We keep hearing from small food and parts packers who still stack cartons by hand at the end of the line. I want a palletizing station for them: a six-axis cobot, our own arm, that takes closed cartons off a conveyor and fills a pallet on either side, with no fence. Plan on 120 a year and a build cost of about €35,000. We're an ordinary mid-sized machine builder: machining, sheet metal, welding, paint and assembly in house, and the usual subcontractors for castings, forgings, plastics, rubber, profiles, heat treatment and electronics.

It has to carry 30 kg at the tool flange, gripper included, with cartons up to 24 kg and down to 400 × 300 mm, ten picks a minute. Pallets go up to 1,200 × 1,200 and finished loads up to 2.2 m high, pallet included. Station and both pallets have to fit on 3.6 × 2 m of floor. Customers rent their halls, so no drilling into the floor, and two people should be able to roll it to another line; keep it under 500 kg. Some will bring their own gripper, so the tool face is ISO 9409-1-63-4-M6.

They have a single-phase 230 V socket, so 3 kW is the limit, and shop air at 6 bar. Halls are dusty and get wiped down: IP54. People walk right past it, so nothing loose on the outside of the arm, no place where a finger gets caught, and no dropped carton or sagging arm when power or air fails. It has to take a scanner or light curtain, and we'll certify to ISO 10218.

## Design

**The far carton behind a finished stack**

I start with the pallets, because they set the arm. The base is 740 wide, and the shoulder's cap sweeps to 368 from the column. A pallet against the base's side would leave it 2 mm, so two stops of flat bar, welded to each side, hold the pallet 50 mm off, 420 from the middle. They reach down to 58 mm above the floor, so that a low pallet can't slip under them. The outriggers and their feet lie at the rear, so the farthest 400 × 300 carton has its centre 435 back and 1,470 out: 1,533 mm from the column. The cups hang 402 under the wrist axis, so a 2.2 m load needs the wrist at 2,602.

With 880 from shoulder to elbow and 890 from elbow to wrist, and the tool 180 to one side, the arm reaches √(1,770² + 180²) = 1,779 at shoulder height. With the shoulder at 1,484 it has 1,118 to climb to the top layer, and only 1,380 of radius is left. No fixed shoulder serves both the top and the bottom layer: at 1,533 the wrist gets at most 904 above or below it, so the top asks for a shoulder at 1,698 or higher, and a 200 high carton on a 144 high pallet, with the wrist at 746, for 1,650 or lower. Even at 1,698 the upper arm would cross the pallet's near edge some 1.85 m up, through cartons already stacked. So the shoulder gets a 600 mm lift. At 2,084 the upper arm crosses that edge at about 2.3 m, over the finished load. A longer arm on a fixed column would avoid the lift, but every extra millimetre loads the shoulder, which is the tightest axis as it is.

The controls go into a cabinet 390 wide on the same base, in front of the column. A separate cabinet would need floor of its own and cables across it.

**Thirty kilos at 1.77 m**

The payload alone asks 30 × 9.81 × 1.77 = 521 N m of axis 2. With the links I estimate 1,028 N m. A frameless motor of 9 N m behind a 160:1 strain wave unit gives 9 × 160 × 0.75 = 1,080; I rate the joint at 1,050, and the reducer takes 1,096 on average and 1,530 at peak. That is 2% in hand.

Axis 1 uses the same drive. It carries no weight about its own axis, but its output bearing, good for 1,127 N m of tilt, feels about the same moment. Axis 3 needs about 466 N m. Using the large drive there too would save a variant, but its reducer and motor weigh 3.1 kg more, and 3.1 × 9.81 × 0.88 = 27 N m is more than the shoulder has left. So axis 3 gets a size 45 unit: 4.4 × 160 × 0.75 = 528, rated 523. Axis 4 holds the tool's sideways offset, 30 × 9.81 × 0.152 = 45 N m plus the wrist, against 137 rated. Axes 5 and 6 are rated 67. With the tool plumb they mostly accelerate the load. Held level, a 24 kg carton 200 high would ask 24 × 9.81 × 0.50 = 118 N m of axis 5, before gripper and wrist, which only its 157 N m peak covers.

Each joint has a spring brake on the motor shaft. At the shoulder 9 × 160 = 1,440 N m holds the loaded arm, yet slips before the reducer's peak.

Solid-shaft gearboxes would put hose and cables outside the arm. The strain wave units are hollow, so a tube that turns with the output runs through each joint. The smallest has a 16 mm bore and passes the 8 mm air hose, a 5 mm power cable and a 4.5 mm bus cable. A driver board sits under each cap, so only power, bus and air run through the arm.

**Housings, tubes and caps at 120 a year**

The cost aim decides here. The five housing shapes are needed 120 or 240 times a year, too few to pay for die casting tools, so they are sand cast in A356 and turned where reducer, hub and cap fit. Links are drawn 6061 tube bonded into turned collars, with four dowels at each end behind the bond. The 110 × 5 upper tube has a section modulus of 41,400 mm³: the shoulder's 1,530 N m peak gives 37 MPa, and three times that at a dowel hole is 111, against a yield of about 275. Fatigue at the holes has still to be worked out.

The caps need bosses, ribs and a clean sealing edge. Thermoforming gives none of these, so they are moulded in ABS, and I accept five simple moulds. Three ribs reach into a bored register, so a knock from the side goes into the housing and not through the board's posts.

Every joint closes the same way: a hub enters the neighbouring link's socket and is held by radial screws. A rubber band covers them, and where the joint turns, its lip runs on an acetal ring.

**A column that leaves no gap in the roof**

The column is 140 square tube with 6 mm wall, on four carriages and two size 25 rails. The carriages stand 220 apart, so the shoulder's 1,530 N m peak puts about 7 kN on each pair. Both rail seats are milled in one set-up after the mast is welded, which is cheaper than holding a weldment straight. A 25 × 5 screw with a 2.4 N m servo lifts 2π × 2.4 × 0.9 / 0.005 = 2,700 N. I estimate 170 kg riding on it, 1,670 N. The servo's brake holds it without power.

Bellows round the column would collect dirt and fold on fingers. Instead a smooth sheet sleeve, flush with arm plate and cable box, rides with the column through a felt wiper. At full height its lower edge is still 20 mm under the felt, so that edge never comes down on the roof. The cables hang in a loop inside the cabinet and rise within the sleeve.

**Standing without anchors**

On the base alone the side feet are 315 from the middle: 455 × 9.81 × 0.315 = 1,410 N m, less than the shoulder's peak. With a foot under each outrigger's tip, the nearest tipping line is the rear one, 705 from the column: 455 × 9.81 × 0.705 = 3,150 N m, 2.1 times that peak. Base and outriggers are welded from one 110 × 3 square tube. Four castors of 150 kg carry the station when the feet are wound up; in work they hang 17 mm clear.

**Holding the carton**

Eighteen 40 mm bellows cups cover 132 × 270, inside the smallest carton. At 0.6 bar and 36 mm inside the lip they hold 18 × 1,018 × 0.06 = 1,100 N. A carton of 26.5 kg, all that the gripper leaves of the 30, asks 390 N when lifted at half a g. A swing at 120°/s and full reach adds 26.5 × 2.09² × 1.77 = 205 N sideways, before any braking; whether friction on the carton holds that isn't shown and needs its own sum. The ejector's non-return valve keeps the vacuum when air or power fails, and a 5 litre reservoir is meant to run it for 5 s more, to set the carton down; the ejector's air use has to be checked against that. The stem is turned in one piece with its flanges and has 4 mm radii at their roots, because each swing bends it to and fro and a weld would sit exactly there.

**Assembly and service**

The base is welded, coated and fitted with feet. The mast is bolted on, the column lowered in, then screw and servo. The cabinet comes complete over the mast onto the plinth's foam gasket and is screwed on from below. Each drive is built up on its reducer at the bench and slides into its housing from the front. The arm grows from the foot outward; then come caps and bands, and the gripper last. For service, a cap comes off with three screws and the board lies open; the cabinet has a door on each side.

**What holds and what doesn't**

- 30 kg at the flange: not shown; the estimate leaves only 2% at the shoulder, so the links have to be weighed and the joint tested warm. A level tool exceeds axis 5's rating, at full reach the shoulder's too, and is for short moves only, a limit that the controller must still be given.
- Cartons: the 3.5 kg gripper leaves 26.5 kg, more than the 24 asked; to be tested with the 30 kg.
- Ten picks a minute: to be tested. A 90° swing at 120°/s takes about 1.2 s, so two leave 3.6 s of each cycle for gripping and setting down.
- Pallets and 2.2 m loads: within reach; clearance to be tested. The stops leave 52 mm between the shoulder's cap and the pallet's edge, so cartons must not overhang toward the cabinet. With them the pallets take 2 × (370 + 50 + 1,200) = 3,240 mm of width.
- Floor: 3.24 × 1.71 m over pallets and feet, met.
- Mass: 455 kg by estimate; to be weighed. Rolling by two people: to be tested.
- No anchors: missed until each outrigger's foot has a switch, and to be tested. The weight covers the shoulder's peak 2.1 times, but the controls sit forward of the column and take some of the margin at the sides, and a hard stop with the lift up adds to the moment; a sum with both is needed before release. Started without its outriggers after a move, the station could tip, so a switch at each outrigger's foot must keep the arm off until that foot bears; it is read at every start and not in work, where a hard swing to the other side can lift the foot. How the foot's load reaches the switch, and how its lead parts when the outrigger comes off, has still to be worked out. Neither these switches nor the roof's rubber lip are in the model below yet, and both hold up its release.
- Tool face: ISO 9409-1-63-4-M6, met with four M6 on a 63 circle, a 40 pilot and a 6 pin hole.
- 230 V, 3 kW and air at 6 bar: to be tested, and 3 kW is missed at peaks. The controller limits the arm to 50 A on average at 48 V, but lets it draw 62 A, or 2,976 W, which leaves 24 W for the supply's losses, lift and controls. It must cap them all together.
- IP54: arm, doors and vents are sealed for it, to be tested. Missed at the roof, where felt keeps out only fingers, dust and drips. It needs a rubber lip in place of the felt; the lip's shape has to be worked out and splash-tested, and it will drag on the lift. On a bare plinth the cabinet would let water in under its edges, so these sink 1 mm into a foam gasket, and 2 mm spacers at the screws keep it from being crushed. At the cable box, water would run through the two holes for the hex key and the slit along the lower rim, and down the sleeve into the cabinet; two rubber plugs close the holes, and silicone fills the slit once the arm is on, and the joint between box and arm plate. Folding leaves the corners of box and doors 2 mm open, so they are welded shut before painting. Plinth and box are to be tested too.
- Nothing loose outside the arm: met; hose and cables run inside.
- No caught fingers: met at the lift and the joints. On the cable box, the rim of the pendant's socket would stop 13 mm over the roof with the lift down, so that socket sits in the cabinet's wall, and nothing on the box stands out more than 3 mm. The joints' 1 mm gaps are covered. Not shown where gripper and links fold toward each other: the controller's limits must leave a finger at least 25 mm there.
- Load and arm held when power or air fails: to be tested, with leaky cartons too.
- Scanner or light curtain: a two-channel socket is there, met. Without either, the load swings past people at 2.09 × 1.77 = 3.7 m/s, so the controls refuse automatic running until one is plugged in. ISO 10218: to be assessed.
- €35,000: not costed; all pieces have to be priced at 120 a year before release. Sand castings, plain tube, shared joint parts and milling after welding serve it; five moulds and six strain wave units work against it.

design.py (build123d, millimetres) builds the pieces and their assembly, and ends with product, the parts list, where each made piece names the folder of its shop programs. Its other words: bodies: what moves as one, the first standing still; joins: how the copies of a body hold; joints: a tree, each at 0 in the pose drawn; stops: copies that meet at the end of a range; couples: gears, screws, belts and cables; cables: drawn only; order: each copy with the way it comes from, and how far; show: about six seconds of the product at work; yearly: how many are made in a year; spec: the ratings, loads, sizes and flows of such a product; drives: what moves each axis; tools: tool points with their payload. Part 1 of 5:

FILE: design.py
"""Cobot palletizing station: a six-axis arm with a vacuum gripper on a lifting column, in a control cabinet on a welded base."""

import math
from collections import defaultdict
from functools import cache

from build123d import *


class Sizes:
    """The named sizes of one member of a family of pieces."""

    def __init__(self, **sizes):
        self.__dict__.update(sizes)


# ---- Axes
SHOULDER_Z = 1484  # axis 2 above the floor, lift down
UPPER_ARM = 880  # axis 2 to axis 3
FOREARM = 890  # axis 3 to axis 5
ELBOW_DROP = 30  # axis 4 passes this far under axis 3
FOREARM_RISE = 2.5
JOINT_GAP = 1  # between a housing and the link that it turns
STROKE = 600  # of the lift
PAYLOAD, GRIPPER_KG = 30, 3.5  # kg at the flange, of which the gripper takes its share

# ---- Screws and fits. All screws but those of the caps go in with medium threadlocker, which also seals the gripper's threads
PITCH = {3: 0.5, 4: 0.7, 5: 0.8, 6: 1, 8: 1.25, 10: 1.5, 12: 1.75, 20: 2.5}
CLEAR = {3: 3.4, 4: 4.5, 5: 5.5, 6: 6.6, 8: 9, 10: 11, 12: 13.5}
HEAD = {3: 5.5, 4: 7, 5: 8.5, 6: 10, 8: 13, 10: 16, 12: 18}  # ISO 4762
KEY = {3: 2.5, 4: 3, 5: 4, 6: 5, 8: 6, 10: 8, 12: 10}
NUT = {4: (7, 3.2), 5: (8, 4.7), 6: (10, 5.2), 20: (30, 18)}  # ISO 4032: across flats, height
SUNK = 2.24  # head of ISO 10642 over its thread
SINK = 0.6  # countersunk heads lie this far under a round face
SLIP = 0.04  # play of a pilot, off the male part
BOND = 0.06  # play of a bonded seat
THIN_BOND, TUBE_BOND = 0.15, 0.4  # the same on drawn tube, thin and heavy
TIGHT = 0.02  # interference of a press fit
RING_TIGHT = 0.09  # interference of a plastic ring
RUN = 0.45  # gap between the parts of a bought unit
LEAD = 0.5  # lead-in chamfer
EDGE_BREAK = 0.3  # ground on the cut edges of plates and panels that a hand meets
SPIGOT_RELIEF = 0.3  # a collar seats on its shoulder, and its spigot ends this far over the socket's floor

# ---- Joint drives
BEARING_WIDTH, SPRING_ROOM, CASE_WALL = 7, 1.5, 11
PILOT = 2.5  # length of centring spigots
BOARD = 1.6
CARRIER_WALL, CARRIER_PILOT, CARRIER_FLOOR = 4, 10, 7  # the cup that carries encoder, cable tube and driver board
ENCODER_ROOM, ENCODER_GAP = 12, 0.5
LEAD_HOLE = 8.5  # passes a lead's plug
DISC_FLOAT = 0.6  # the brake's disc can slide this far each way on its flats
SPACER, HEAT_PAD, POST_STUD = 3, 4, 10
RING_DEPTH = 4  # wear ring
DIAMOND_HEAD, DIAMOND_SHANK, DIAMOND_STEP, DIAMOND_LAND, DIAMOND_ANGLE = 6.5, 6.5, 1, 1, 60  # the pilot centres each hub on its reducer, and a diamond pin only clocks it


def drive(**sizes):
    """A drive's sizes, and the levels along its axis that follow from them."""
    j = Sizes(**sizes)
    j.seat = JOINT_GAP - j.out_z
    j.back = j.seat - j.depth
    j.input_end = j.back - j.input_len
    j.rotor_top = j.input_end - j.shaft_flange
    j.stack_end = j.rotor_top - 1 - j.stack
    j.rotor_end = j.stack_end - 1
    j.wall_top = j.stack_end - j.winding - 2
    j.case_end = j.wall_top - CASE_WALL
    j.brake_end = j.case_end - j.brake_len
    j.shaft_end = j.brake_end - 6
    j.reader_z = j.brake_end - ENCODER_ROOM
    j.floor_z = j.reader_z - BOARD
    j.carrier_end = j.floor_z - CARRIER_FLOOR
    j.board_z = j.carrier_end - SPACER
    j.tube_top = JOINT_GAP + j.web - 2
    j.tube_end = j.board_z
    j.carrier_d, j.reader_d = j.case_d + CARRIER_WALL, j.magnet_d + 18
    j.race_d = (j.tube_bearing[0] + j.tube_bearing[1]) / 2  # parts the two rings of the cable tube's bearing
    j.ring_end = j.seat - 3 * j.flange_m  # the housing is thick down to here
    j.flats = j.journal - 1 - 2 * j.flat  # across the two flats that drive the brake's disc
    return j


# rated, peak: N m at the joint, the rated within what the motor's torque gives at 0.75 efficiency; average, tilt: the most that the reducer and its bearing bear in continuous work.
# Each brake holds the loaded arm, and slips before its reducer reaches the peak
LARGE = drive(  # axes 1 and 2
    name="Large", size=50, ratio=160, rated=1050, peak=1530, average=1096, tilt=1127, speed=120, flange_d=195, flange_t=18, flange_pcd=180, flange_n=12, flange_m=6, flange_screw=30,
    body_d=160, depth=40, out_z=32, out_d=134, out_pcd=100, out_n=12, out_m=8, out_screw=25, dowel=6, bore=52, input_d=70, input_len=11, input_pcd=61, input_m=4, input_screw=50,
    stator_d=132, gap_d=101, rotor_bore=84, stack=37, winding=7, torque=9, shaft_flange=2, journal=50, flat=1.5, shaft_bore=38, bearing="6810", bearing_d=65,
    case_d=142, case_flange=7, case_pcd=150, case_m=4, case_screw=16, lead_d=7, brake=9, brake_d=118, brake_len=16, brake_pcd=104, post_pcd=80, post_m=4, magnet_d=68,
    hub_d=160, hub_len=29, web=11, radial_n=8, radial_m=8, radial_z=18.5, tube_d=35, tube_wall=2, tube_bearing=(40, 50, 6), board="Large", board_d=128, board_hole=36, heat_pad=(20, 30),
    grams=dict(case=6500, output=2000, input=690, stator=1460, rotor=580, bearing=26, tube_bearing=11, brake=650, disc=110, ring=45, reader=22))
INTERMEDIATE = drive(  # axis 3
    name="Intermediate", size=45, ratio=160, rated=523, peak=1000, average=819, tilt=900, speed=120, flange_d=180, flange_t=16, flange_pcd=166, flange_n=12, flange_m=6, flange_screw=25,
    body_d=148, depth=36, out_z=29, out_d=124, out_pcd=92, out_n=10, out_m=8, out_screw=25, dowel=6, bore=52, input_d=70, input_len=11, input_pcd=61, input_m=4, input_screw=40,
    stator_d=115, gap_d=87, rotor_bore=72, stack=26, winding=6.5, torque=4.4, shaft_flange=4, journal=50, flat=1.5, shaft_bore=38, bearing="6810", bearing_d=65,
    case_d=125, case_flange=6, case_pcd=136, case_m=5, case_screw=16, lead_d=6, brake=5, brake_d=118, brake_len=16, brake_pcd=104, post_pcd=80, post_m=4, magnet_d=68,
    hub_d=148, hub_len=27, web=11, radial_n=8, radial_m=8, radial_z=17.5, tube_d=35, tube_wall=2, tube_bearing=(40, 50, 6), board="Large", board_d=128, board_hole=36, heat_pad=(20, 30),
    grams=dict(case=4900, output=1550, input=560, stator=820, rotor=320, bearing=26, tube_bearing=11, brake=650, disc=110, ring=45, reader=22))
MEDIUM = drive(  # axis 4
    name="Medium", size=32, ratio=100, rated=137, peak=333, average=216, tilt=580, speed=180, flange_d=142, flange_t=11, flange_pcd=130, flange_n=8, flange_m=5, flange_screw=20,
    body_d=115, depth=30, out_z=25, out_d=97, out_pcd=72, out_n=8, out_m=6, out_screw=20, dowel=5, bore=36, input_d=52, input_len=9, input_pcd=44, input_m=3, input_screw=35,
    stator_d=85, gap_d=64, rotor_bore=51, stack=23, winding=5.5, torque=2.4, shaft_flange=3, journal=35, flat=1, shaft_bore=28, bearing="6807", bearing_d=47,
    case_d=93, case_flange=5, case_pcd=103, case_m=4, case_screw=12, lead_d=5, brake=3, brake_d=87, brake_len=16, brake_pcd=76, post_pcd=80, post_m=4, magnet_d=56,
    hub_d=102, hub_len=23, web=9, radial_n=8, radial_m=6, radial_z=15.5, tube_d=25, tube_wall=1.5, tube_bearing=(30, 37, 4), board="Medium", board_d=112, board_hole=36, heat_pad=(20, 30),
    grams=dict(case=2500, output=800, input=330, stator=430, rotor=160, bearing=15, tube_bearing=4, brake=360, disc=60, ring=30, reader=17))
SMALL = drive(  # axes 5 and 6
    name="Small", size=25, ratio=100, rated=67, peak=157, average=108, tilt=200, speed=180, flange_d=99, flange_t=9, flange_pcd=91, flange_n=8, flange_m=4, flange_screw=16,
    body_d=82, depth=22, out_z=21, out_d=68, out_pcd=47, out_n=6, out_m=5, out_screw=16, dowel=4, bore=24, input_d=40, input_len=10, input_pcd=33, input_m=3, input_screw=35,
    stator_d=62, gap_d=48, rotor_bore=39, stack=22, winding=4.5, torque=1.1, shaft_flange=3, journal=25, flat=0.5, shaft_bore=21, bearing="6805", bearing_d=37,
    case_d=68, case_flange=4, case_pcd=74, case_m=3, case_screw=10, lead_d=4.5, brake=1.5, brake_d=62, brake_len=14, brake_pcd=53, post_pcd=56, post_m=3, magnet_d=44,
    hub_d=74, hub_len=20, web=7, radial_n=6, radial_m=5, radial_z=13, tube_d=18, tube_wall=1, tube_bearing=(20, 27, 4), board="Small", board_d=80, board_hole=22, heat_pad=(15, 20),
    grams=dict(case=950, output=300, input=130, stator=200, rotor=85, bearing=11, tube_bearing=3, brake=165, disc=30, ring=18, reader=12))
DRIVES = (LARGE, INTERMEDIATE, MEDIUM, SMALL)
POST_ANGLE = 30  # the three posts leave the side of the port free for the cables
PLUGS = dict(power_tube=210, bus_tube=290, power_port=118, bus_port=62, motor=0, brake=318, encoder=180, tool=240)  # where the sockets of a driver board lie, in degrees

# ---- Sockets: a neck with a bore for a hub or spigot, held by radial screws under a sealing band
BAND, LIP_PRESS = 1.5, 0.3


def socket(name, neck_d, plug, screw, flared=False):
    """flared: the band's lip leans outward, because the neck is hardly wider than the wear ring's bore."""
    return Sizes(name=name, neck_d=neck_d, bore=plug.hub_d, depth=plug.hub_len, neck=plug.hub_len + 2, n=plug.radial_n, m=plug.radial_m, z=plug.radial_z, screw=screw, flared=flared)


ARM_SPIGOT = Sizes(hub_d=130, hub_len=26, radial_n=8, radial_m=8, radial_z=14)
RADIAL_SCREW = 30  # one length serves all sockets with M8
FOOT_SOCKET = socket("Foot", 177, LARGE, RADIAL_SCREW)
LARGE_SOCKET = socket("Large", 197, LARGE, RADIAL_SCREW)
ELBOW_SOCKET = socket("Elbow", 179, INTERMEDIATE, RADIAL_SCREW)
ARM_SOCKET = socket("Upper arm", 147, ARM_SPIGOT, RADIAL_SCREW)
FOREARM_SOCKET = socket("Forearm", 117, MEDIUM, 16, flared=True)
WRIST_SOCKET = socket("Wrist", 99, SMALL, 20)
TOOL_SOCKET = socket("Tool", 85, SMALL, 12, flared=True)

# ---- Housings: a drum about z, a port toward +y, and a cap on a rim that slopes away from the port
BASE_DRUM = Sizes(name="Base", j=LARGE, d=210, length=213, wall=6, port_d=204, port_z=-86, offset=0, reach=141, socket=LARGE_SOCKET, cap=48, slope=18, cap_r=8, cap_wall=3, post=25)
ARM_DRUM = Sizes(name="Arm", j=LARGE, d=210, length=213, wall=6, port_d=150, port_z=-109, offset=0, reach=139, socket=ARM_SOCKET, cap=15, slope=0, cap_r=10, cap_wall=3, post=25)
UPPER_DRUM = Sizes(name="Upper", j=INTERMEDIATE, d=192, length=197, wall=6, port_d=150, port_z=-101, offset=0, reach=ARM_DRUM.reach, socket=ARM_SOCKET, cap=14, slope=0, cap_r=10, cap_wall=3, post=25)
ELBOW_DRUM = Sizes(name="Elbow", j=MEDIUM, d=160, length=250, wall=5, port_d=184, port_z=-104, offset=ELBOW_DROP, reach=121, socket=ELBOW_SOCKET, cap=38, slope=13, cap_r=10, cap_wall=3, post=95)
WRIST_DRUM = Sizes(name="Wrist", j=SMALL, d=108, length=158, wall=4, port_d=102, port_z=-56, offset=0, reach=95, socket=WRIST_SOCKET, cap=34, slope=10, cap_r=8, cap_wall=2.5, post=20)
DRUMS = (BASE_DRUM, ARM_DRUM, UPPER_DRUM, ELBOW_DRUM, WRIST_DRUM)
BLEND = 4  # between drum and port
RELIEF = 2  # the front face is turned this far beyond the drum
SHOULDER = 7  # behind a port's bore
BELL_START, BELL_END, BELL_SCALE = 15, 86, 0.65  # the elbow's port flares out of its drum, and ends in a straight neck round the hub
CAP_DRAFT = 1
RIB_THINNER, RIB_DRAFT, RIB_ROOT, TONGUE, TONGUE_PLAY = 1.4, 0.6, 0.8, 8, 0.2  # three ribs of each cap reach into a bored register of its housing
GASKET, GASKET_GAP = 3, 2.2  # free and squeezed

# ---- Links
UPPER_TUBE_D, UPPER_TUBE_WALL = 110, 5
UPPER_COLLAR = ((144, 0), (128, 23), (122, 24), (120, 58))  # diameter, distance from the port
FORE_TUBE_D, FORE_TUBE_WALL = 80, 4
ROOT_COLLAR = ((120, 30), (98, 52), (92, 72))  # diameter, distance from the hub's foot
WRIST_COLLAR = ((108, 0), (114, 56), (104, 58), (100, 90))  # diameter, distance from the port
UPPER_WAY, WRIST_WAY = 85, 49  # bores of the spigots; the radial screws end inside their walls
COLLAR_SEAT = 42  # the tubes are bonded in this deep
UPPER_PIN, FORE_PIN, PIN_LEN, PIN_IN, PIN_SINK = 8, 6, 14, 14, 0.8  # four dowels in each collar clock and centre the tube, and back up the bond
FOOT_D, FOOT_BORE, FOOT_PCD, FOOT_WAY = 180, 140, 160, 22
FLANGE_D, FLANGE_LEN = 88, 51
TOOL_D, TOOL_PCD, TOOL_PILOT = 80, 63, 40  # ISO 9409-1-63-4-M6

# ---- Gripper
STEM_D, STEM_WALL, STEM_LEN, STEM_FLANGE, STEM_PILOT = 40, 5, 187, 12, 4
STEM_ROOT = 4  # radius between the stem and its flanges
ADAPTER = (124, 90, 12)
ADAPTER_HOLES = (96, 66)
PLENUM = (130, 274, 45)
PLENUM_SKIN, PLENUM_SIDE, PLENUM_BOSS = 6, 5, 13
GAUGE_D, GAUGE_LEN, GAUGE_Y = 23, 13, 109
END_PLATE, END_SEAL, END_SEAL_GAP = 6, 1, 0.8  # the seals free and squeezed
CUP_D, CUP_HEIGHT, CUP_PITCH, CUP_ROWS = 40, 50, 46, (3, 6)
CUP_THREAD, CUP_THREAD_PITCH = 9.728, 0.907  # G1/8
EXHAUST, EXHAUST_PITCH, EJECTOR, EJECTOR_THREAD = (28, 14), 56, (92, 26, 80), 16
GROMMET_D, GROMMET_GRIP, SLEEVE_GRIP = 22, 1.6, 0.8

# ---- Base
BASE_REAR, BASE_FRONT, BASE_WIDTH, BASE_Z = -760, 920, 740, 123
TUBE, TUBE_WALL, TUBE_R = 110, 3, 4
DECK, PLATE = 3, 10
DECK_Z = BASE_Z + TUBE + DECK
SIDE_Y = (BASE_WIDTH - TUBE) / 2
REAR_X = BASE_REAR + TUBE / 2
STUB_Y, OUTRIGGER_GAP, OUTRIGGER_Y = 560, 22, 1590
OUTRIGGER_START = STUB_Y + 2 * DECK + OUTRIGGER_GAP
FORK_START, FORK_TOP, FORK_BOTTOM, FORK_R, FORK_SCREWS = 395, 700, 750, 40, (425, 478, 531)
OUTRIGGER_PAD = 90
SLEEVE_D, SLEEVE_WALL = 21.3, 4  # half-inch pipe; the fork's screws clamp through it
PAD_LEN, CASTOR_AT = 235, 195  # each wheel swings clear of the foot beside it
CASTOR_WHEEL, CASTOR_HEIGHT, CASTOR_TRAIL, CASTOR_HOLES = 75, 96, 24, (75, 55)
LEVELLER_D, LEVELLER_HEIGHT, LEVELLER_WAY = 140, 140, 22
TIP_FOOT_Y = OUTRIGGER_Y - OUTRIGGER_PAD / 2
RESERVOIR, RESERVOIR_X, RESERVOIR_SCREWS, RESERVOIR_PORTS = (160, 290), -190, 190, (85, 100, 115)
PLINTH = (30, 10)
PLINTH_SEAL, PLINTH_SPACER = 3, (6.4, 16, 2)  # the foam's free height; bore, diameter and height of the spacers that limit its squeeze
PALLET_STOP, PALLET_STOP_X = (50, 20, 170), (-450, 50)  # depth, width, height; both meet a pallet of 800 too

# ---- Cabinet
SHEET, BEND_R = 1.5, 1.5
CAB_REAR, CAB_FRONT, CAB_WIDTH, CAB_TOP, CAB_R = -370, 915, 390, 1245, 60
CAB_Z = DECK_Z + PLINTH[1] + PLINTH_SPACER[2]
CONSOLE_X, CONSOLE_SLOPE = 603, 45
WALL_FLANGE, WELD_NUT = 28, 7
WALL_SCREWS = (-300, 380, 770)  # from under the deck
ROOF_OPENING = (-286, 112, 208)  # from x, to x, width
WIPER_T, WIPER_LAP, WIPER_PRESS = 5, 12, 0.5  # felt under the opening
DOOR, DOOR_DEPTH, DOOR_GAP, DOOR_Z = (530, 906), 20, 4, 753
DOOR_X = {"near": -54, "far": 335}
JAMB, JAMB_WALL = 25, 2
HINGE, HINGE_LEAF, HINGE_HOLES, HINGE_PITCH = 50, 5, 30, 388
LOCK_IN, LOCK_PITCH, LOCK_D = 43, 500, 19
PULL, PULL_IN = (34, 98), 71
SWITCH_AT, SWITCH_SCREWS, SWITCH_DROP, SWITCH_GAP = (-180, 473), 22, 54, 3  # over each door, from its middle
VENT, VENT_CUT, VENT_PROUD = 150, 125, 12
SIDE_VENT, FRONT_VENT_Z, ISOLATOR_AT, ISOLATOR = (377, 1157), 364, (573, 1153), 64
SCREEN, SCREEN_CUT, SCREEN_STUDS, SCREEN_AT = (300, 244), (262, 206), (280, 224), 168
BUTTON_HOLE, BUTTON_AT, BUTTON_PITCH = 22.3, 380, 77
ROOF_LAMP_X, ROOF_BUTTON_X, ROOF_FITTING_Y = 395, 500, 110
INLET_AT = {"Mains inlet": (700, 330), "Air inlet": (770, 330), "Safety socket": (700, 400), "Conveyor socket": (770, 400), "Pendant socket": (700, 470)}  # in the far wall
BRAKE_BUTTON_AT = (735, 930)  # in the far wall

# ---- Backplate and controls (width, height, depth, place across, place up)
BACKPLATE, BACKPLATE_T, BACKPLATE_AT, BACKPLATE_OFF, BACKPLATE_STUDS = (520, 680), 6, (535, 660), 20, (480, 640)
EAR = 12
UNITS = {"Robot controller": (240, 150, 110, -100, 210), "Lift drive": (55, 170, 150, 110, 205), "Braking resistor": (40, 160, 20, 195, 205), "Arm supply": (278, 178, 64, -85, -195),
         "Mains filter": (55, 90, 45, 105, -150), "Air valve": (40, 50, 45, 105, -275), "Filter regulator": (50, 150, 55, 190, -200)}
DIN_RAIL, DIN_LEN, DIN_V, DIN_SCREWS = (35, 7.5, 1), 460, 10, 440  # EN 60715 top hat rail
DIN_UNITS = {"Breaker": (36, 85, 70, (-192,)), "Contactor": (45, 80, 85, (-145, -95)), "Safety relay": (45, 100, 115, (-43,)), "Control supply": (40, 125, 113, (9,)),
             "IO module": (50, 100, 70, (63,)), "Diode module": (23, 85, 70, (106,)), "Arm breaker": (18, 85, 70, (132,)), "Terminal block": (62, 55, 48, (178,))}
EARTH_ON_WALL, EARTH_ON_DOOR, EARTH_ON_DECK = (245, 560), (205, -300), (450, 120)

# ---- Lift
LIFT_PAD, LIFT_PAD_X, SEAT_SCREWS = (TUBE, 320, 20), (70, 275), (-140, -85, 85, 140)  # each pad lies over both webs of a cross tube
SEAT_T, SEAT_X, SEAT_WIDTH = 20, (10, 305), 326
SEAT_Z = DECK_Z + LIFT_PAD[2] + SEAT_T
COLUMN, COLUMN_WALL, COLUMN_R = 140, 6, 10
BUFFER, LOWER_BUFFERS, UPPER_BUFFER_Y = (25, 17), (35, 40), 46
COLUMN_Z = SEAT_Z + BUFFER[1] + PLATE
COLUMN_CAP = 20
SHROUD_Z, SHROUD_FLOOR, SHROUD_WINDOW, SHROUD_WINDOW_X = 618, 3, (120, 80), -140  # at the top of the stroke the shroud still reaches through the wiper
RAIL, RAIL_LEN, RAIL_PITCH, RAIL_N, RAIL_Y, RAIL_Z = (23, 22), 940, 60, 16, 110, 751  # size 25 profile rail
CARRIAGE, CARRIAGE_FLANGE, CARRIAGE_HOLES, CARRIAGE_Z = (70, 84, 36), 58, (57, 45), (340, 560)
CARRIAGE_BAR = (2 * RAIL_Y + CARRIAGE[0] + 10, 80, 19)  # both bars are faced in one cut after welding
BAR_X = COLUMN / 2 + CARRIAGE_BAR[2]
RAIL_X = BAR_X + CARRIAGE[2]
RAIL_PAD, RAIL_SHOULDER = (40, 12), 3  # seats and shoulders of both rails are milled in one set-up after welding
UPRIGHT, UPRIGHT_WALL, UPRIGHT_R, UPRIGHT_LEN = (100, 50), 6, 10, 950
UPRIGHT_X = RAIL_X + RAIL_PAD[1] + UPRIGHT[0] / 2
MAST_BACK = UPRIGHT_X + UPRIGHT[0] / 2
MAST_WEB, MAST_WEB_Z = (2 * RAIL_Y, 520, 6), 690
GUSSET = (60, 150, 6)
LIMIT_X, LIMIT_REACH, LIMIT_Z = 167, 22, (CARRIAGE_Z[0], CARRIAGE_Z[0] + STROKE)  # a sensor sees the nut's bracket 20 before the buffers
SCREW_X, SCREW_D, SCREW_LEAD = 152, 25, 5
BALL_NUT, BALL_NUT_PCD = (40, 62, 10), 51  # body, flange, flange thickness
BRACKET, BRACKET_HOLES, BRACKET_GRIP = (100, 120, 45), (84, 24), 44
BRACKET_TOP = CARRIAGE_Z[0] + BRACKET[2] / 2
BRIDGE_NOSE, BRIDGE_T = (106, 140), 15  # from x, width
BRIDGE_Z = BRACKET_TOP + STROKE + BUFFER[1]
STAND_PILOT, STAND_HEIGHT, STAND_HOLES = 63, 90, (60, 106)
SERVO, SERVO_LEN, SERVO_HOLES, SERVO_PILOT, SERVO_SHAFT = 80, 135, 64, 70, 19
SERVO_SOCKETS = (64, 114)  # for power with brake, and for the encoder
TAIL_HOLES, TAIL_BEARING, TAIL_TOP, TAIL_SHOULDER = 40, (17, 35, 10), 20, 21  # bearing 6003; it is tight on the screw and floats in its housing

# ---- Arm plate and cable box
ARM_PLATE, ARM_PLATE_T, ARM_PLATE_Z, ARM_PLATE_HOLES = 200, 28, 1248, 160
FOOT_Z = ARM_PLATE_Z + ARM_PLATE_T
FOOT_LEN = SHOULDER_Z + BASE_DRUM.port_z - JOINT_GAP - FOOT_Z
BOX, BOX_SCREWS, BOX_WAY_Z = (182, 200, 60), 120, 1291
BOX_KEY_HOLE, BOX_BOLTS_X, BOX_FITTING_Z = 12.5, (-222, -262), 1272
SHROUD, SHROUD_X = (ARM_PLATE + BOX[0], ARM_PLATE), -BOX[0] / 2  # flush with plate and box, so that no edge closes on the roof

# ---- Clamps at both ends of the lift's cable loop
AIR, POWER, BUS = range(3)
LINE_D = (8, 7, 4.5)  # the power line is two cores of this size side by side
CLAMP_X, CLAMP_PITCH, CLAMP_T, CLAMP_GRIP, CLAMP_SCREWS = sum(BOX_BOLTS_X) / 2, 14, 12, 0.3, 56
JAW = (76, 12)
ANCHOR_X, ANCHOR_Z = CAB_REAR + SHEET + BACKPLATE_OFF + JAW[1], 960
RIDER_X, RIDER_Z = -COLUMN / 2 - BACKPLATE_OFF - JAW[1], 585  # the loop's end on the column

UP = (Align.CENTER, Align.CENTER, Align.MIN)
DOWN = (Align.CENTER, Align.CENTER, Align.MAX)
CUT, THROUGH = Mode.SUBTRACT, 1000


# ======== Sketches and features that many pieces share
def outline(points, plane=Plane.XY):
    """A polygon; a third number on a corner is its chamfer."""
    corners = []
    for before, point, after in zip(points[-1:] + points[:-1], points, points[1:] + points[:1]):
        if len(point) == 2:
            corners.append(point)
        else:
            here = Vector(point[:2])
            corners += [tuple(here + (Vector(other[:2]) - here).normalized() * point[2])[:2] for other in (before, after)]
    if sum(a[0] * b[1] - a[1] * b[0] for a, b in zip(corners, corners[1:] + corners[:1])) < 0:
        corners.reverse()
    with BuildSketch(plane) as sketch:
        Polygon(*corners, align=None)
    return sketch.sketch


def turned(profile, mode=Mode.ADD):
    """Revolves a half section, given as diameter and z, about the z axis."""
    revolve(outline([(p[0] / 2, *p[1:]) for p in profile], Plane.XZ), Axis.Z, mode=mode)


def disc(d, z0, z1, mode=Mode.ADD):
    with Locations((0, 0, min(z0, z1))):
        Cylinder(d / 2, abs(z1 - z0), align=UP, mode=mode)


def block(width, depth, z0, z1, at=(0, 0), mode=Mode.ADD):
    with Locations((*at, min(z0, z1))):
        Box(width, depth, abs(z1 - z0), align=UP, mode=mode)


def rounded(width, depth, r, z=0):
    with BuildSketch(Plane.XY.offset(z)) as sketch:
        RectangleRounded(width, depth, r)
    return sketch.sketch


def hexagon(across_flats, z=0):
    with BuildSketch(Plane.XY.offset(z)) as sketch:
        RegularPolygon(across_flats / 2, 6, major_radius=False)
    return sketch.sketch


def circle_of(pcd, n, z=0, start=0):
    return [Pos(pcd / 2 * math.cos(a), pcd / 2 * math.sin(a), z) for a in (math.radians(start + 360 * k / n) for k in range(n))]


def grid_of(pitches, z=0, at=(0, 0)):
    return [Pos(at[0] + x * pitches[0] / 2, at[1] + y * pitches[1] / 2, z) for x in (-1, 1) for y in (-1, 1)]


def round_the_rim(d, n, z):
    """Places on a cylinder, each with its z axis pointing outward."""
    return [Rot(0, 0, 360 * (k + 0.5) / n) * Pos(d / 2, 0, z) * Rot(0, 90, 0) for k in range(n)]


def flipped(spots):
    return [spot * Rot(180, 0, 0) for spot in spots]


def drilled(spots, d, depth):
    """Holes that go down the z axis of each place."""
    with Locations(*spots):
        disc(d, -depth, 0.5, CUT)


def tapped(spots, m, depth):
    """Blind threads, drilled two pitches deeper."""
    drilled(spots, m, depth)
    drilled(spots, round(m - PITCH[m] + 0.01, 1), depth + 2 * PITCH[m])


def countersunk(spots, m, depth, under=0.0, d=None):
    top, d = SUNK * m / 2 + under, d or CLEAR[m]
    drilled(spots, d, depth)
    with Locations(*[spot * Pos(0, 0, 0.5) for spot in spots]):
        Cone(d / 2, top + 0.5, top + 0.5 - d / 2, align=DOWN, mode=CUT)


def flange_section(start, end, length):
    """Section of a flange that is folded down along an edge. The sheet lies under z = 0, to the left of the edge."""
    along, outer = (Vector(end) - Vector(start)).normalized(), BEND_R + SHEET
    with BuildSketch(Plane(Vector(start), x_dir=(0, 0, 1), z_dir=along)) as sketch:
        with Locations((-outer, -outer)):
            Circle(outer)
            Circle(BEND_R, mode=CUT)
            Rectangle(outer, outer, align=Align.MIN, mode=Mode.INTERSECT)
        with Locations((-outer, 0)):
            Rectangle(length - outer, SHEET, align=Align.MAX)
    return sketch.sketch


def flange(start, end, length):
    way = Vector(end) - Vector(start)
    extrude(flange_section(start, end, length), way.length, dir=way.normalized())


def tray(width, height, depth):
    """A panel with its four edges folded down. Its corners are welded shut and ground, which isn't drawn."""
    x, y, c = width / 2, height / 2, BEND_R + SHEET
    block(width - 2 * c, height - 2 * c, -SHEET, 0)
    for start, end in (((c - x, -y), (x - c, -y)), ((x, c - y), (x, y - c)), ((x - c, y), (c - x, y)), ((-x, y - c), (-x, c - y))):
        flange(start, end, depth)


def box_tube(width, height, wall, r, x0, x1):
    """A hollow section along x."""
    with BuildSketch(Plane.YZ.offset(x0)) as section:
        RectangleRounded(width, height, r)
        RectangleRounded(width - 2 * wall, height - 2 * wall, r - wall, mode=CUT)
    extrude(section.sketch, x1 - x0)


def socket_screws(s, face):
    """The places of a socket's radial screws, on its neck. The socket opens toward +z at the level face."""
    return round_the_rim(s.neck_d, s.n, face - s.z)


def spigot_threads(plug, z, depth):
    """Radial threads through the wall of a hub or spigot."""
    drilled(round_the_rim(plug.hub_d, plug.radial_n, z), plug.radial_m, depth + 1)


# ======== Fasteners
@cache
def make_cap_screw(m, length):
    with BuildPart() as screw:
        turned([(0, m), (HEAD[m], m, m / 10), (HEAD[m], 0), (m, 0), (m, -length, m / 10), (0, -length)])
        extrude(hexagon(KEY[m], m), -0.55 * m, mode=CUT)
    return screw.part


@cache
def make_countersunk_screw(m, length):
    with BuildPart() as screw:
        turned([(0, 0), (SUNK * m, 0), (m, (m - SUNK * m) / 2), (m, -length, m / 10), (0, -length)])
        extrude(hexagon(0.625 * m), -0.45 * m, mode=CUT)
    return screw.part


@cache
def make_button_screw(m, length):
    with BuildPart() as screw:
        turned([(0, 0.55 * m), (0.8 * m, 0.55 * m), (1.7 * m, 0.22 * m), (1.9 * m, 0.08 * m), (1.9 * m, 0), (m, 0), (m, -length, m / 10), (0, -length)])
        extrude(hexagon(0.6 * m, 0.55 * m), -0.4 * m, mode=CUT)
    return screw.part


@cache
def make_set_screw(m, length):
    with BuildPart() as screw:
        turned([(0, 0), (m, 0), (m, -length, m / 10), (0, -length)])
        extrude(hexagon(m / 2), -m, mode=CUT)
    return screw.part


@cache
def make_washer(bore, d, high):
    with BuildPart() as washer:
        disc(d, 0, high)
        Hole(bore / 2, THROUGH)
    return washer.part


@cache
def make_nut(m, height=None):
    with BuildPart() as nut:
        extrude(hexagon(NUT[m][0]), height or NUT[m][1])
        Hole(m / 2, THROUGH)
    return nut.part


@cache
def make_dowel(d, length):
    with BuildPart() as pin:
        turned([(0, 0), (d, 0, 0.4), (d, length, 0.4), (0, length)])
    return pin.part


@cache
def make_diamond_pin(d):
    """A round shank above z = 0, and under it a wider head that stops on the hub's face and bears on two lands, toward +y and -y."""
    land, shank, head = DIAMOND_LAND / 2, d - DIAMOND_STEP, d - TIGHT / 2  # the head is g6
    high = math.sqrt(head * head / 4 - land * land)
    wide = land + high / math.tan(math.radians(DIAMOND_ANGLE))
    with BuildPart() as pin:
        turned([(0, -DIAMOND_HEAD), (head, -DIAMOND_HEAD, 0.4), (head, 0), (shank, 0), (shank, DIAMOND_SHANK, 0.4), (0, DIAMOND_SHANK)])
        for side in (-1, 1):
            extrude(outline([(side * x, y) for x, y in ((land, high), (wide, 0), (land, -high), (d, -high), (d, high))]), -DIAMOND_HEAD, mode=CUT)
    return pin.part


@cache
def make_post(m, length):
    with BuildPart() as post:
        extrude(hexagon(HEAD[m]), length)
        disc(m, -POST_STUD, 0)
        drilled([Pos(0, 0, length)], m, min(length - 1.5, 10))
    return post.part


# ======== Joint drives: bought units
def flange_holes(j, z):
    return circle_of(j.flange_pcd, j.flange_n, z, 180 / j.flange_n)


def output_holes(j, z):
    return circle_of(j.out_pcd, j.out_n, z, 180 / j.out_n)


def input_holes(j, z):
    return circle_of(j.input_pcd, 4, z, 45)


def case_holes(j, z):
    return circle_of(j.case_pcd, 4, z, 45)


def brake_holes(j, z):
    return circle_of(j.brake_pcd, 3, z, POST_ANGLE + 60)


def post_holes(j, z):
    return circle_of(j.post_pcd, 3, z, POST_ANGLE)


def reader_holes(j, z):
    return circle_of(j.magnet_d + 10, 3, z, POST_ANGLE + 60)


def carrier_screws(j, d):
    return round_the_rim(d, 3, j.case_end + CARRIER_PILOT / 2)


def radially(degrees, d, z):
    """A place on a cylinder, with its z axis pointing outward."""
    return Rot(0, 0, degrees) * Pos(d / 2, 0, z) * Rot(0, 90, 0)


def set_screw_way(j, d):
    """Square to one of the shaft's flats."""
    return radially(0, d, j.shaft_end + 2.5)


def lead_z(j):
    """The levels at which the leads of motor, brake and encoder leave the drive."""
    return dict(motor=(j.stack_end + j.wall_top) / 2, brake=j.brake_end + 5, encoder=j.reader_z + 4.5)


def lead_holes(j):
    return [radially(PLUGS[lead], j.carrier_d, lead_z(j)[lead]) for lead in ("brake", "encoder")]


@cache
def make_reducer_case(j):
    """Circular spline and the outer ring of the crossed roller bearing."""
    top, way = j.seat + j.flange_t, j.bore + 8 + 2 * RUN
    with BuildPart() as case:
        turned([(j.out_d + 2 * RUN, 0), (j.body_d - SLIP, 0, LEAD), (j.body_d - SLIP, top), (j.flange_d, top), (j.flange_d, j.seat), (j.body_d - SLIP, j.seat), (j.body_d - SLIP, j.back, LEAD),
                (j.stator_d + 2 - SLIP, j.back), (j.stator_d + 2 - SLIP, j.back - PILOT + LEAD), (j.input_d + 10, j.back - PILOT + LEAD), (j.input_d + 10, j.back), (way, j.back), (way, j.seat + 2), (j.out_d + 2 * RUN, j.seat + 2)])
        drilled(flange_holes(j, top), CLEAR[j.flange_m], j.flange_t)
        drilled(flipped(case_holes(j, j.back)), j.case_m, 2.5 * j.case_m)
    return case.part


@cache
def make_reducer_output(j):
    """Flexspline and the inner ring of the crossed roller bearing."""
    way, low = j.bore + 8 + 2 * RUN, j.seat + 2 + RUN
    with BuildPart() as output:
        turned([(j.bore + 12, JOINT_GAP), (j.out_d, JOINT_GAP, LEAD), (j.out_d, low), (way, low), (way, JOINT_GAP - 3), (j.bore + 12, JOINT_GAP - 3)])
        drilled(output_holes(j, JOINT_GAP), j.out_m, 2.2 * j.out_m)
        drilled([Pos(j.out_pcd / 2, 0, JOINT_GAP)], j.dowel + TIGHT, 7)
    return output.part


@cache
def make_reducer_input(j):
    """Wave generator on its hollow shaft."""
    with BuildPart() as shaft:
        turned([(j.bore, -3), (j.bore + 8, -3), (j.bore + 8, j.back - RUN), (j.input_d - SLIP, j.back - RUN), (j.input_d - SLIP, j.input_end, LEAD), (j.bore, j.input_end)])
        drilled(flipped(input_holes(j, j.input_end)), j.input_m, j.input_len - 1)
    return shaft.part


@cache
def make_stator(j):
    top, coil, inner = j.stack_end + j.stack, j.stator_d - 5.6, j.gap_d + 2.6
    with BuildPart() as stator:
        turned([(j.gap_d, top), (inner, top), (inner, top + j.winding, 1), (coil, top + j.winding, 1), (coil, top), (j.stator_d, top), (j.stator_d, j.stack_end),
                (coil, j.stack_end), (coil, j.stack_end - j.winding, 1), (inner, j.stack_end - j.winding, 1), (inner, j.stack_end), (j.gap_d, j.stack_end)])
        with Locations((0, 0, j.stack_end)):
            with PolarLocations(j.gap_d / 2, 12):
                Box(2, 1.5, j.stack, align=UP, mode=CUT)  # slot mouths
    return stator.part


@cache
def make_rotor(j):
    with BuildPart() as rotor:
        disc(j.gap_d - 1.2, j.rotor_end, j.rotor_top)
        Hole(j.rotor_bore / 2, THROUGH)
        with Locations((0, 0, j.rotor_end)):
            with PolarLocations(j.gap_d / 2, 14):
                Box(4, 0.8, j.stack + 2, align=UP, mode=CUT)  # between the magnets
    return rotor.part


def bearing_ring(bore, outside, width, top, outer):
    """The inner ring has the row of balls as a ridge, which runs in the outer ring's groove."""
    play, middle, seat = 0.05 * outer, top - width / 2, outside if outer else bore
    land, balls, half = bore + 0.35 * (outside - bore) + 2 * play, bore + 0.75 * (outside - bore) + 2 * play, width / 5 + play
    with BuildPart() as ring:
        turned([(seat, top), (land, top), (land, middle + half), (balls, middle + half), (balls, middle - half), (land, middle - half), (land, top - width), (seat, top - width)])
    return ring.part


@cache
def make_rotor_bearing(j, outer):
    return bearing_ring(j.journal, j.bearing_d, BEARING_WIDTH, j.wall_top, outer)


@cache
def make_tube_bearing(j, outer):
    return bearing_ring(*j.tube_bearing, j.floor_z, outer)


@cache
def make_wave_spring(j):
    with BuildPart() as spring:
        disc(j.bearing_d - 0.4, j.wall_top - BEARING_WIDTH - SPRING_ROOM, j.wall_top - BEARING_WIDTH)
        Hole(j.bearing_d / 2 - 2.5, THROUGH)
    return spring.part


@cache
def make_brake_body(j):
    """Pressure plate, springs, armature and coil, round the room of the disc."""
    m, hub, room = j.post_m, j.journal + 6 + 2 * RUN, j.brake_pcd - j.post_m - 3
    with BuildPart() as body:
        turned([(hub, j.case_end), (j.brake_d, j.case_end), (j.brake_d, j.brake_end, LEAD), (hub, j.brake_end), (hub, j.case_end - 6), (room, j.case_end - 6), (room, j.case_end - 3), (hub, j.case_end - 3)])
        drilled(flipped(brake_holes(j, j.brake_end)), CLEAR[m], j.brake_len)
        drilled(flipped(brake_holes(j, j.brake_end)), HEAD[m] + 1, m)
    return body.part


@cache
def make_brake_disc(j):
    """Driven by the shaft's flats, on which it floats between their shoulder and the encoder's ring."""
    with BuildPart() as rotor:
        disc(j.journal + 6, j.brake_end - 1 + DISC_FLOAT, j.case_end - 1 - DISC_FLOAT)
        disc(j.brake_pcd - j.post_m - 4, j.case_end - 5.8, j.case_end - 3.2)
        with BuildSketch():
            Circle((j.journal - 1 + BOND) / 2)
            Rectangle(j.flats + BOND, j.journal, mode=Mode.INTERSECT)
        extrude(amount=-THROUGH, mode=CUT)
    return rotor.part


@cache
def make_motor_encoder_ring(j):
    """Its lip stops on the shaft's end, and a set screw holds it on a flat."""
    face, nest, bore = j.reader_z + ENCODER_GAP, j.magnet_d - 10, j.journal - 1 + SLIP
    with BuildPart() as ring:
        turned([(bore, j.brake_end - 1), (j.magnet_d, j.brake_end - 1), (j.magnet_d, face), (nest, face), (nest, j.shaft_end - 1), (j.shaft_bore, j.shaft_end - 1), (j.shaft_bore, j.shaft_end), (bore, j.shaft_end)])
        drilled([set_screw_way(j, j.magnet_d)], 3, (j.magnet_d - bore) / 2 + 0.5)
    return ring.part


@cache
def make_output_encoder_ring(j):
    """Its hub sits in the cable tube's bearing, which centres it and sets its gap."""
    bore, face, top, hub, end = j.tube_d + THIN_BOND, j.reader_z + ENCODER_GAP, j.shaft_end - 2, j.tube_bearing[0], j.floor_z - j.tube_bearing[2]
    with BuildPart() as ring:
        turned([(bore, top, LEAD), (j.magnet_d - 12, top), (j.magnet_d - 12, face), (hub + 2, face), (hub + 2, j.floor_z), (hub + TIGHT / 2, j.floor_z), (hub + TIGHT / 2, end, 0.3), (bore, end)])
    return ring.part


@cache
def make_encoder_reader(j):
    with BuildPart() as board:
        disc(j.reader_d, j.floor_z, j.reader_z)
        Hole(j.race_d / 2, THROUGH)
        drilled(reader_holes(j, j.reader_z), CLEAR[3], BOARD)
        block(6, 9, j.reader_z, j.reader_z + 6, at=(4 - j.reader_d / 2, 0))  # keyed socket
    return board.part


@cache
def make_lead_grommet():
    way, outside = 4, LEAD_HOLE + SLEEVE_GRIP
    with BuildPart() as grommet:
        turned([(way, 1, 0.4), (LEAD_HOLE + 2.5, 1), (LEAD_HOLE + 2.5, 0), (outside, 0), (outside, -CARRIER_WALL, LEAD), (way, -CARRIER_WALL)])
    return grommet.part


@cache
def make_heat_pad(length, width):
    with BuildPart() as pad:
        block(length, width, -HEAT_PAD, 0)
    return pad.part


# ======== Joint drives: made pieces
@cache
def make_rotor_shaft(j):
    lip, seat, bearing, step = max(j.input_d + 6, j.rotor_bore + 4), j.rotor_bore - BOND, j.journal + TIGHT / 2, j.wall_top - BEARING_WIDTH - 1
    with BuildPart() as shaft:
        turned([(j.shaft_bore, j.input_end), (j.input_d, j.input_end), (j.input_d, j.input_end + 3, LEAD), (lip, j.input_end + 3, LEAD), (lip, j.rotor_top), (seat, j.rotor_top), (seat, j.rotor_end, LEAD),
                (j.journal + 2, j.rotor_end), (j.journal + 2, j.wall_top), (bearing, j.wall_top), (bearing, step + 0.5), (j.journal - 1, step - 1.5), (j.journal - 1, j.shaft_end, LEAD), (j.shaft_bore, j.shaft_end)])
        drilled(input_holes(j, j.input_end), CLEAR[j.input_m], j.input_end - j.rotor_end)
        for side in (-1, 1):
            block(4, j.journal, j.shaft_end, j.case_end - 1, at=(side * (j.flats / 2 + 2), 0), mode=CUT)
    return shaft.part


@cache
def make_motor_case(j):
    rim, stator, bearing = j.case_pcd + HEAD[j.case_m] + 1.5, j.stator_d + BOND, j.bearing_d + TIGHT
    floor, under = j.wall_top - BEARING_WIDTH - SPRING_ROOM, j.back - j.case_flange
    pilot, step = j.carrier_d - 2 * CARRIER_WALL - SLIP, j.case_end + CARRIER_PILOT
    with BuildPart() as case:
        turned([(j.stator_d + 2, j.back, LEAD), (rim, j.back, LEAD), (rim, under), (j.case_d, under), (j.case_d, step), (pilot, step), (pilot, j.case_end, LEAD), (j.bearing_d - 6, j.case_end), (j.bearing_d - 6, floor),
                (bearing, floor), (bearing, j.wall_top, LEAD), (j.stator_d - 4, j.wall_top), (j.stator_d - 4, j.stack_end), (stator, j.stack_end), (stator, j.back - PILOT, LEAD), (j.stator_d + 2, j.back - PILOT)])
        drilled(case_holes(j, j.back), CLEAR[j.case_m], j.case_flange)
        drilled(brake_holes(j, j.wall_top), j.post_m, CASE_WALL)
        drilled([radially(PLUGS["motor"], j.case_d, lead_z(j)["motor"])], j.lead_d + 1.1, (j.case_d - j.stator_d) / 2 + 3)  # for the motor's lead
        tapped(carrier_screws(j, pilot), 3, 8)
    return case.part


@cache
def make_board_carrier(j):
    """A cup over brake and encoder. It holds the reader and the cable tube's bearing, and leads the driver board's heat to the motor case."""
    top, bore, recess = j.case_end + CARRIER_PILOT, j.carrier_d - 2 * CARRIER_WALL, j.reader_d + 0.2
    bearing, lip = j.tube_bearing[1] + TIGHT, j.floor_z - j.tube_bearing[2]
    with BuildPart() as carrier:
        turned([(bore, top, LEAD), (j.carrier_d, top, LEAD), (j.carrier_d, j.carrier_end, 1), (j.race_d + 1, j.carrier_end), (j.race_d + 1, lip), (bearing, lip), (bearing, j.floor_z, 0.3),
                (recess, j.floor_z), (recess, j.reader_z), (bore, j.reader_z)])
        countersunk(carrier_screws(j, j.carrier_d), 3, CARRIER_WALL + 0.5, SINK)
        drilled(flipped(reader_holes(j, j.carrier_end)), 3, CARRIER_FLOOR)
        drilled(flipped(post_holes(j, j.carrier_end)), j.post_m, CARRIER_FLOOR + BOARD)
        drilled(lead_holes(j), LEAD_HOLE, CARRIER_WALL + 0.5)
    return carrier.part


@cache
def make_hub(j):
    top, web, recess = JOINT_GAP + j.hub_len, JOINT_GAP + j.web, j.out_pcd + HEAD[j.out_m] + 1.5
    way, low = j.tube_d - 2 * j.tube_wall, JOINT_GAP - PILOT
    with BuildPart() as hub:
        turned([(j.tube_d + THIN_BOND, low, LEAD), (j.bore + 12 - SLIP, low, LEAD), (j.bore + 12 - SLIP, JOINT_GAP), (j.hub_d - SLIP, JOINT_GAP, LEAD), (j.hub_d - SLIP, top, 1), (recess, top, LEAD), (recess, web),
                (way, web, 1), (way, j.tube_top), (j.tube_d + THIN_BOND, j.tube_top)])
        drilled(output_holes(j, web), CLEAR[j.out_m], j.web)
        drilled([Pos(j.out_pcd / 2, 0, web)], j.dowel - DIAMOND_STEP - TIGHT, j.web)
        spigot_threads(j, JOINT_GAP + j.radial_z, (j.hub_d - recess) / 2)
    return hub.part


@cache
def make_cable_tube(j):
    with BuildPart() as tube:
        disc(j.tube_d, j.tube_end, j.tube_top)
        Hole(j.tube_d / 2 - j.tube_wall, THROUGH)
    return tube.part


@cache
def make_wear_ring(j):
    """Closes the housing over the reducer's screws; the sealing band runs on it, and the next link keeps it captive."""
    outer, inner = j.flange_d + 3 + RING_TIGHT, j.body_d + 1
    with BuildPart() as ring:
        turned([(inner, 0), (outer, 0), (outer, -RING_DEPTH, LEAD), (inner, -RING_DEPTH)])
    return ring.part


@cache
def make_driver_board(j):
    with BuildPart() as board:
        disc(j.board_d, 0, BOARD)
        Hole(j.board_hole / 2, THROUGH)
        drilled(post_holes(j, BOARD), j.post_m + 0.3, BOARD)
    return board.part


# ======== Housings, caps and seals
def port_plane(h):
    return Plane((h.offset, 0, h.port_z), x_dir=(1, 0, 0), z_dir=(0, 1, 0))


def rim_plane(h, off=0.0):
    """The housing's rear face; its normal points to the cap."""
    tilt = math.radians(h.slope)
    return Plane((0, 0, h.cap - h.length), x_dir=(1, 0, 0), z_dir=(0, -math.sin(tilt), -math.cos(tilt))).offset(off)


def register_d(h):
    return h.d - 2 * h.wall + 2


def tongue_end(h, degrees):
    """The level to which a cap's rib reaches at this angle."""
    return h.cap - h.length - register_d(h) / 2 * math.sin(math.radians(degrees)) * math.tan(math.radians(h.slope)) + TONGUE


def register_end(h):
    return tongue_end(h, 270) + 2

def bell_section(h, y, size):
    """The elbow's port is round, with its flanks filled out to the parting."""
    r, c = h.port_d / 2 * size, h.offset * size
    wide = r + 0.6 * size
    far, lean = math.acos(r / math.hypot(c, wide)), math.atan2(wide, -c)
    with BuildSketch(Plane((0, y, h.port_z), x_dir=(1, 0, 0), z_dir=(0, 1, 0))) as sketch:
        with BuildLine():
            upper, lower = ([(c + r * math.cos(a), side * r * math.sin(a)) for side in (1, -1)] for a in (lean - far, lean + far))
            ThreePointArc(upper[0], (c + r, 0), upper[1])
            Polyline(upper[1], (0, -wide), lower[1])
            ThreePointArc(lower[1], (c - r, 0), lower[0])
            Polyline(lower[0], (0, wide), upper[0])
        make_face()
    return sketch.sketch


@cache
def housing_body(h):
    """The outside as cast, running on past the three faces that are machined."""
    with BuildPart() as body:
        with Locations(Rot(0, 0, -90)):
            disc(h.d, -h.length - 10, 30)
        if h.offset:
            loft([bell_section(h, BELL_START, BELL_SCALE), bell_section(h, BELL_END, 1)], ruled=True)
            extrude(bell_section(h, BELL_END, 1), h.reach + 10 - BELL_END, dir=(0, 1, 0))
        else:
            with Locations(port_plane(h).location * Rot(0, 0, 90)):
                disc(h.port_d, 0, h.reach + 10)
            fillet(body.edges().filter_by(GeomType.BSPLINE), BLEND)
    return body.part


@cache
def housing_room(h, stock=0.0):
    """What the core leaves hollow; stock is left on the two bores."""
    j, s, inside = h.j, h.socket, h.d - 2 * h.wall
    floor = h.reach - s.depth
    with BuildPart() as port:
        if h.offset:
            with BuildSketch(port_plane(h).offset(BELL_START)) as small:
                with Locations((h.offset * (BELL_SCALE - 1), 0)):
                    Circle(h.port_d / 2 * BELL_SCALE - 8)
            with BuildSketch(port_plane(h).offset(BELL_END)) as large:
                Circle(h.port_d / 2 - 8)
            loft([small.sketch, large.sketch], ruled=True)
            extrude(large.sketch, floor - SHOULDER - BELL_END)
        with Locations(port_plane(h).location):
            if not h.offset:
                disc(h.port_d - 2 * h.wall - 2, 0, floor - SHOULDER)
            disc(s.bore - 16, floor - SHOULDER - 1, floor + stock + 1)
        split(bisect_by=Plane.XY.offset(j.ring_end - 3), keep=Keep.BOTTOM)
    with BuildPart() as room:
        turned([(0, 40), (j.body_d - 2 * stock, 40), (j.body_d - 2 * stock, j.ring_end), (inside, j.ring_end, 3), (inside, -h.length - 30), (0, -h.length - 30)])
        add(port.part)
        with Locations(port_plane(h).location):
            disc(s.bore - 2 * stock, floor + stock, h.reach + 40)
    return room.part


@cache
def make_housing(h):
    j, s = h.j, h.socket
    with BuildPart() as housing:
        add(housing_body(h))
        split(bisect_by=rim_plane(h), keep=Keep.BOTTOM)
        disc(h.d + 2 * RELIEF, 0, 40, CUT)  # front face
        add(housing_room(h), mode=CUT)
        disc(register_d(h), -h.length - 10, register_end(h), CUT)
        turned([(0, 1), (j.flange_d + 4, 1), (j.flange_d + 4, 0), (j.flange_d + 3, -LEAD), (j.flange_d + 3, -RING_DEPTH), (j.flange_d + 1, -RING_DEPTH), (j.flange_d + 1, j.seat),
                (j.body_d + 2 * LEAD, j.seat), (j.body_d - 2, j.seat - LEAD - 1), (0, j.seat - LEAD - 1)], CUT)  # seats of wear ring and reducer
        tapped(flange_holes(j, j.seat), j.flange_m, j.flange_screw - j.flange_t + 1.6)
        port = port_plane(h).location
        with BuildPart(mode=Mode.PRIVATE) as neck:
            turned([(s.neck_d, h.reach - s.neck), (2 * h.d, h.reach - s.neck), (2 * h.d, h.reach + 20), (s.bore - 2, h.reach + 20), (s.bore - 2, h.reach - 2), (s.bore + 2, h.reach), (s.neck_d, h.reach)])
        add(port * neck.part, mode=CUT)
        countersunk([port * spot for spot in socket_screws(s, h.reach)], s.m, (s.neck_d - s.bore) / 2 + 1, SINK)
    return housing.part


def cap_profile(h, wall):
    """The cap's outside (wall 0) or inside, before the rim is cut."""
    deep = h.cap + h.d / 2 * math.tan(math.radians(h.slope)) + 5
    with BuildPart() as shape:
        with Locations((0, 0, wall - h.length)):
            Cone(h.d / 2 - wall - (deep - 5 - wall) * math.tan(math.radians(CAP_DRAFT)), h.d / 2 - wall + 5 * math.tan(math.radians(CAP_DRAFT)), deep - wall, align=UP)
        fillet(shape.edges().filter_by(GeomType.CIRCLE).sort_by(Axis.Z)[0], h.cap_r - wall)
    return shape.part


def post_end(h):
    return h.j.board_z - BOARD - h.post


def cap_ribs(h, outer):
    """From the cap's floor to the ends of their tongues, where they reach out to the radius outer."""
    inner, floor = register_d(h) / 2 - 3 * h.cap_wall - 1, 1 - h.length
    with BuildPart() as ribs:
        for degrees in range(POST_ANGLE, 360, 120):
            end = tongue_end(h, degrees)
            grow = 2 * (end - floor) * math.tan(math.radians(RIB_DRAFT))
            with BuildSketch(Plane.XY.offset(floor)):
                with PolarLocations((inner + outer) / 2, 1, degrees):
                    Rectangle(outer - inner + grow, h.cap_wall - RIB_THINNER + grow)
            extrude(amount=end - floor, taper=RIB_DRAFT)
            chamfer(ribs.edges(Select.LAST).group_by(Axis.Z)[-1].sort_by_distance((0, 0, end))[-1], 1)
    return ribs.part


@cache
def make_cap(h):
    """The posts draw it onto its gasket; its ribs take side loads into the housing."""
    m, high = h.j.post_m, post_end(h) + h.length - 1
    outside, inside = cap_profile(h, 0), cap_profile(h, h.cap_wall)
    ribs, tongues = cap_ribs(h, h.d / 2) & cap_profile(h, 1), cap_ribs(h, register_d(h) / 2 - TONGUE_PLAY - TONGUE * math.tan(math.radians(RIB_DRAFT)))
    with BuildPart() as beyond:
        add(tongues)
        split(bisect_by=rim_plane(h, GASKET_GAP + 1), keep=Keep.BOTTOM)
    with BuildPart() as cap:
        add(outside)
        add(inside, mode=CUT)
        with Locations(*post_holes(h.j, 1 - h.length)):  # bosses that stand on the posts
            Cone(1.4 * m + high * math.tan(math.radians(2)), 1.4 * m, high, align=UP)
        floor = cap.faces().filter_by_position(Axis.Z, h.cap_wall - h.length - 0.1, h.cap_wall - h.length + 0.1).filter_by(GeomType.PLANE)[0]
        fillet([edge for root in floor.inner_wires() for edge in root.edges()], min(h.cap_wall / 2, high + 0.9 - h.cap_wall))
        add(ribs)
        split(bisect_by=rim_plane(h, GASKET_GAP), keep=Keep.TOP)
        fillet(cap.edges().filter_by(lambda edge: all(shape.distance_to(edge @ u) < 0.001 for shape in (ribs, inside.shell()) for u in (0.1, 0.5))), RIB_ROOT)
        add(beyond.part)
        countersunk(flipped(post_holes(h.j, -h.length)), m, high + 1)
    return cap.part


@cache
def make_cap_gasket(h):
    outer, inner, stretch = h.d / 2 - 0.3, register_d(h) / 2 + 0.2, 1 / math.cos(math.radians(h.slope))
    with BuildPart() as gasket:
        with BuildSketch():
            Ellipse(outer, outer * stretch)
            Ellipse(inner, inner * stretch, mode=CUT)
        extrude(amount=GASKET)
    return gasket.part


@cache
def make_band(s, lip):
    """Lies over a socket's screws; where the socket turns, a lip reaches across the gap and presses on the wear ring."""
    inner, outer, tip = s.neck_d + BOND, s.neck_d + 2 * BAND, JOINT_GAP + LIP_PRESS
    edge = outer + 2 if s.flared else inner - 1
    with BuildPart() as band:
        turned([(inner, -s.neck), (outer, -s.neck), (outer, 0), *[(edge, tip), (edge - 1, tip)] * lip, (inner, 0)])
    return band.part


# ======== Links
def socket_profile(s, face, way):
    """A turned socket that opens toward +z, from its neck's root over the mouth to the bore behind it."""
    return [(s.neck_d, face - s.neck), (s.neck_d, face, LEAD), (s.bore, face, 1), (s.bore, face - s.depth), (way, face - s.depth)]


def foot_holes(z):
    return circle_of(FOOT_PCD, 8, z, 22.5)


def foot_dowels(z):
    return circle_of(FOOT_PCD, 2, z, 90)


@cache
def make_foot():
    s = FOOT_SOCKET
    with BuildPart() as foot:
        turned([(FOOT_BORE, 0, LEAD), (FOOT_D, 0, LEAD), (FOOT_D, FOOT_LEN - s.neck), *socket_profile(s, FOOT_LEN, FOOT_BORE)])
        countersunk(socket_screws(s, FOOT_LEN), s.m, (s.neck_d - s.bore) / 2 + 1, SINK)
        tapped(flipped(foot_holes(0)), 10, 22)
        drilled(flipped(foot_dowels(0)), 8 + TIGHT, 12)
        drilled([Pos(-FOOT_D / 2, 0, BOX_WAY_Z - FOOT_Z) * Rot(0, -90, 0)], FOOT_WAY, (FOOT_D - FOOT_BORE) / 2 + 2)  # cable entry
    return foot.part


def collar_pins(steps, way=1):
    """The places of a collar's dowels, on its last cone; way is -1 where its mouth looks down the z axis."""
    (d0, z0), (d1, z1) = steps[-2:]
    return round_the_rim(d1 + (d0 - d1) * PIN_IN / (z1 - z0), 4, way * (z1 - PIN_IN))


def pin_holes(spots, pin):
    drilled([spot * Pos(0, 0, 1) for spot in spots], pin - TIGHT, PIN_LEN)


def link_tube(d, wall, length, pin):
    with BuildPart() as tube:
        disc(d, 0, length)
        Hole(d / 2 - wall, THROUGH)
        drilled([spot for z in (COLLAR_SEAT - PIN_IN, length - COLLAR_SEAT + PIN_IN) for spot in round_the_rim(d, 4, z)], pin + TIGHT, wall + 1)
    return tube.part


def spigot_collar(plug, way, steps, tube_d, tube_wall, pin):
    """A collar with a spigot of the bore way under z = 0, and a seat for the tube at its top."""
    end, tip, inner = steps[-1][1], SPIGOT_RELIEF - plug.hub_len, tube_d - 2 * tube_wall
    with BuildPart() as collar:
        turned([(way, tip, LEAD), (plug.hub_d - SLIP, tip, 1), (plug.hub_d - SLIP, 0), *steps[:-1], (*steps[-1], 2),
                (tube_d + TUBE_BOND, end, LEAD), (tube_d + TUBE_BOND, end - COLLAR_SEAT), (inner, end - COLLAR_SEAT), (way, 2)])
        spigot_threads(plug, -plug.radial_z, (plug.hub_d - way) / 2)
        pin_holes(collar_pins(steps), pin)
    return collar.part


@cache
def make_upper_arm_collar():
    return spigot_collar(ARM_SPIGOT, UPPER_WAY, UPPER_COLLAR, UPPER_TUBE_D, UPPER_TUBE_WALL, UPPER_PIN)


@cache
def make_wrist_collar():
    return spigot_collar(SMALL, WRIST_WAY, WRIST_COLLAR, FORE_TUBE_D, FORE_TUBE_WALL, FORE_PIN)


@cache
def make_forearm_collar():
    s, end = FOREARM_SOCKET, ROOT_COLLAR[-1][1]
    with BuildPart() as collar:
        turned([(FORE_TUBE_D - 2 * FORE_TUBE_WALL, COLLAR_SEAT - end), (FORE_TUBE_D + TUBE_BOND, COLLAR_SEAT - end), (FORE_TUBE_D + TUBE_BOND, -end, LEAD), (ROOT_COLLAR[-1][0], -end, 2),
                *[(d, -z) for d, z in ROOT_COLLAR[-2::-1]], (ROOT_COLLAR[0][0], -s.neck), *socket_profile(s, 0, FORE_TUBE_D - 2 * FORE_TUBE_WALL)])
        countersunk(socket_screws(s, 0), s.m, (s.neck_d - s.bore) / 2 + 1, SINK)
        pin_holes(collar_pins(ROOT_COLLAR, -1), FORE_PIN)
    return collar.part


UPPER_TUBE_START = ARM_DRUM.reach + UPPER_COLLAR[-1][1] - COLLAR_SEAT  # from axis 2
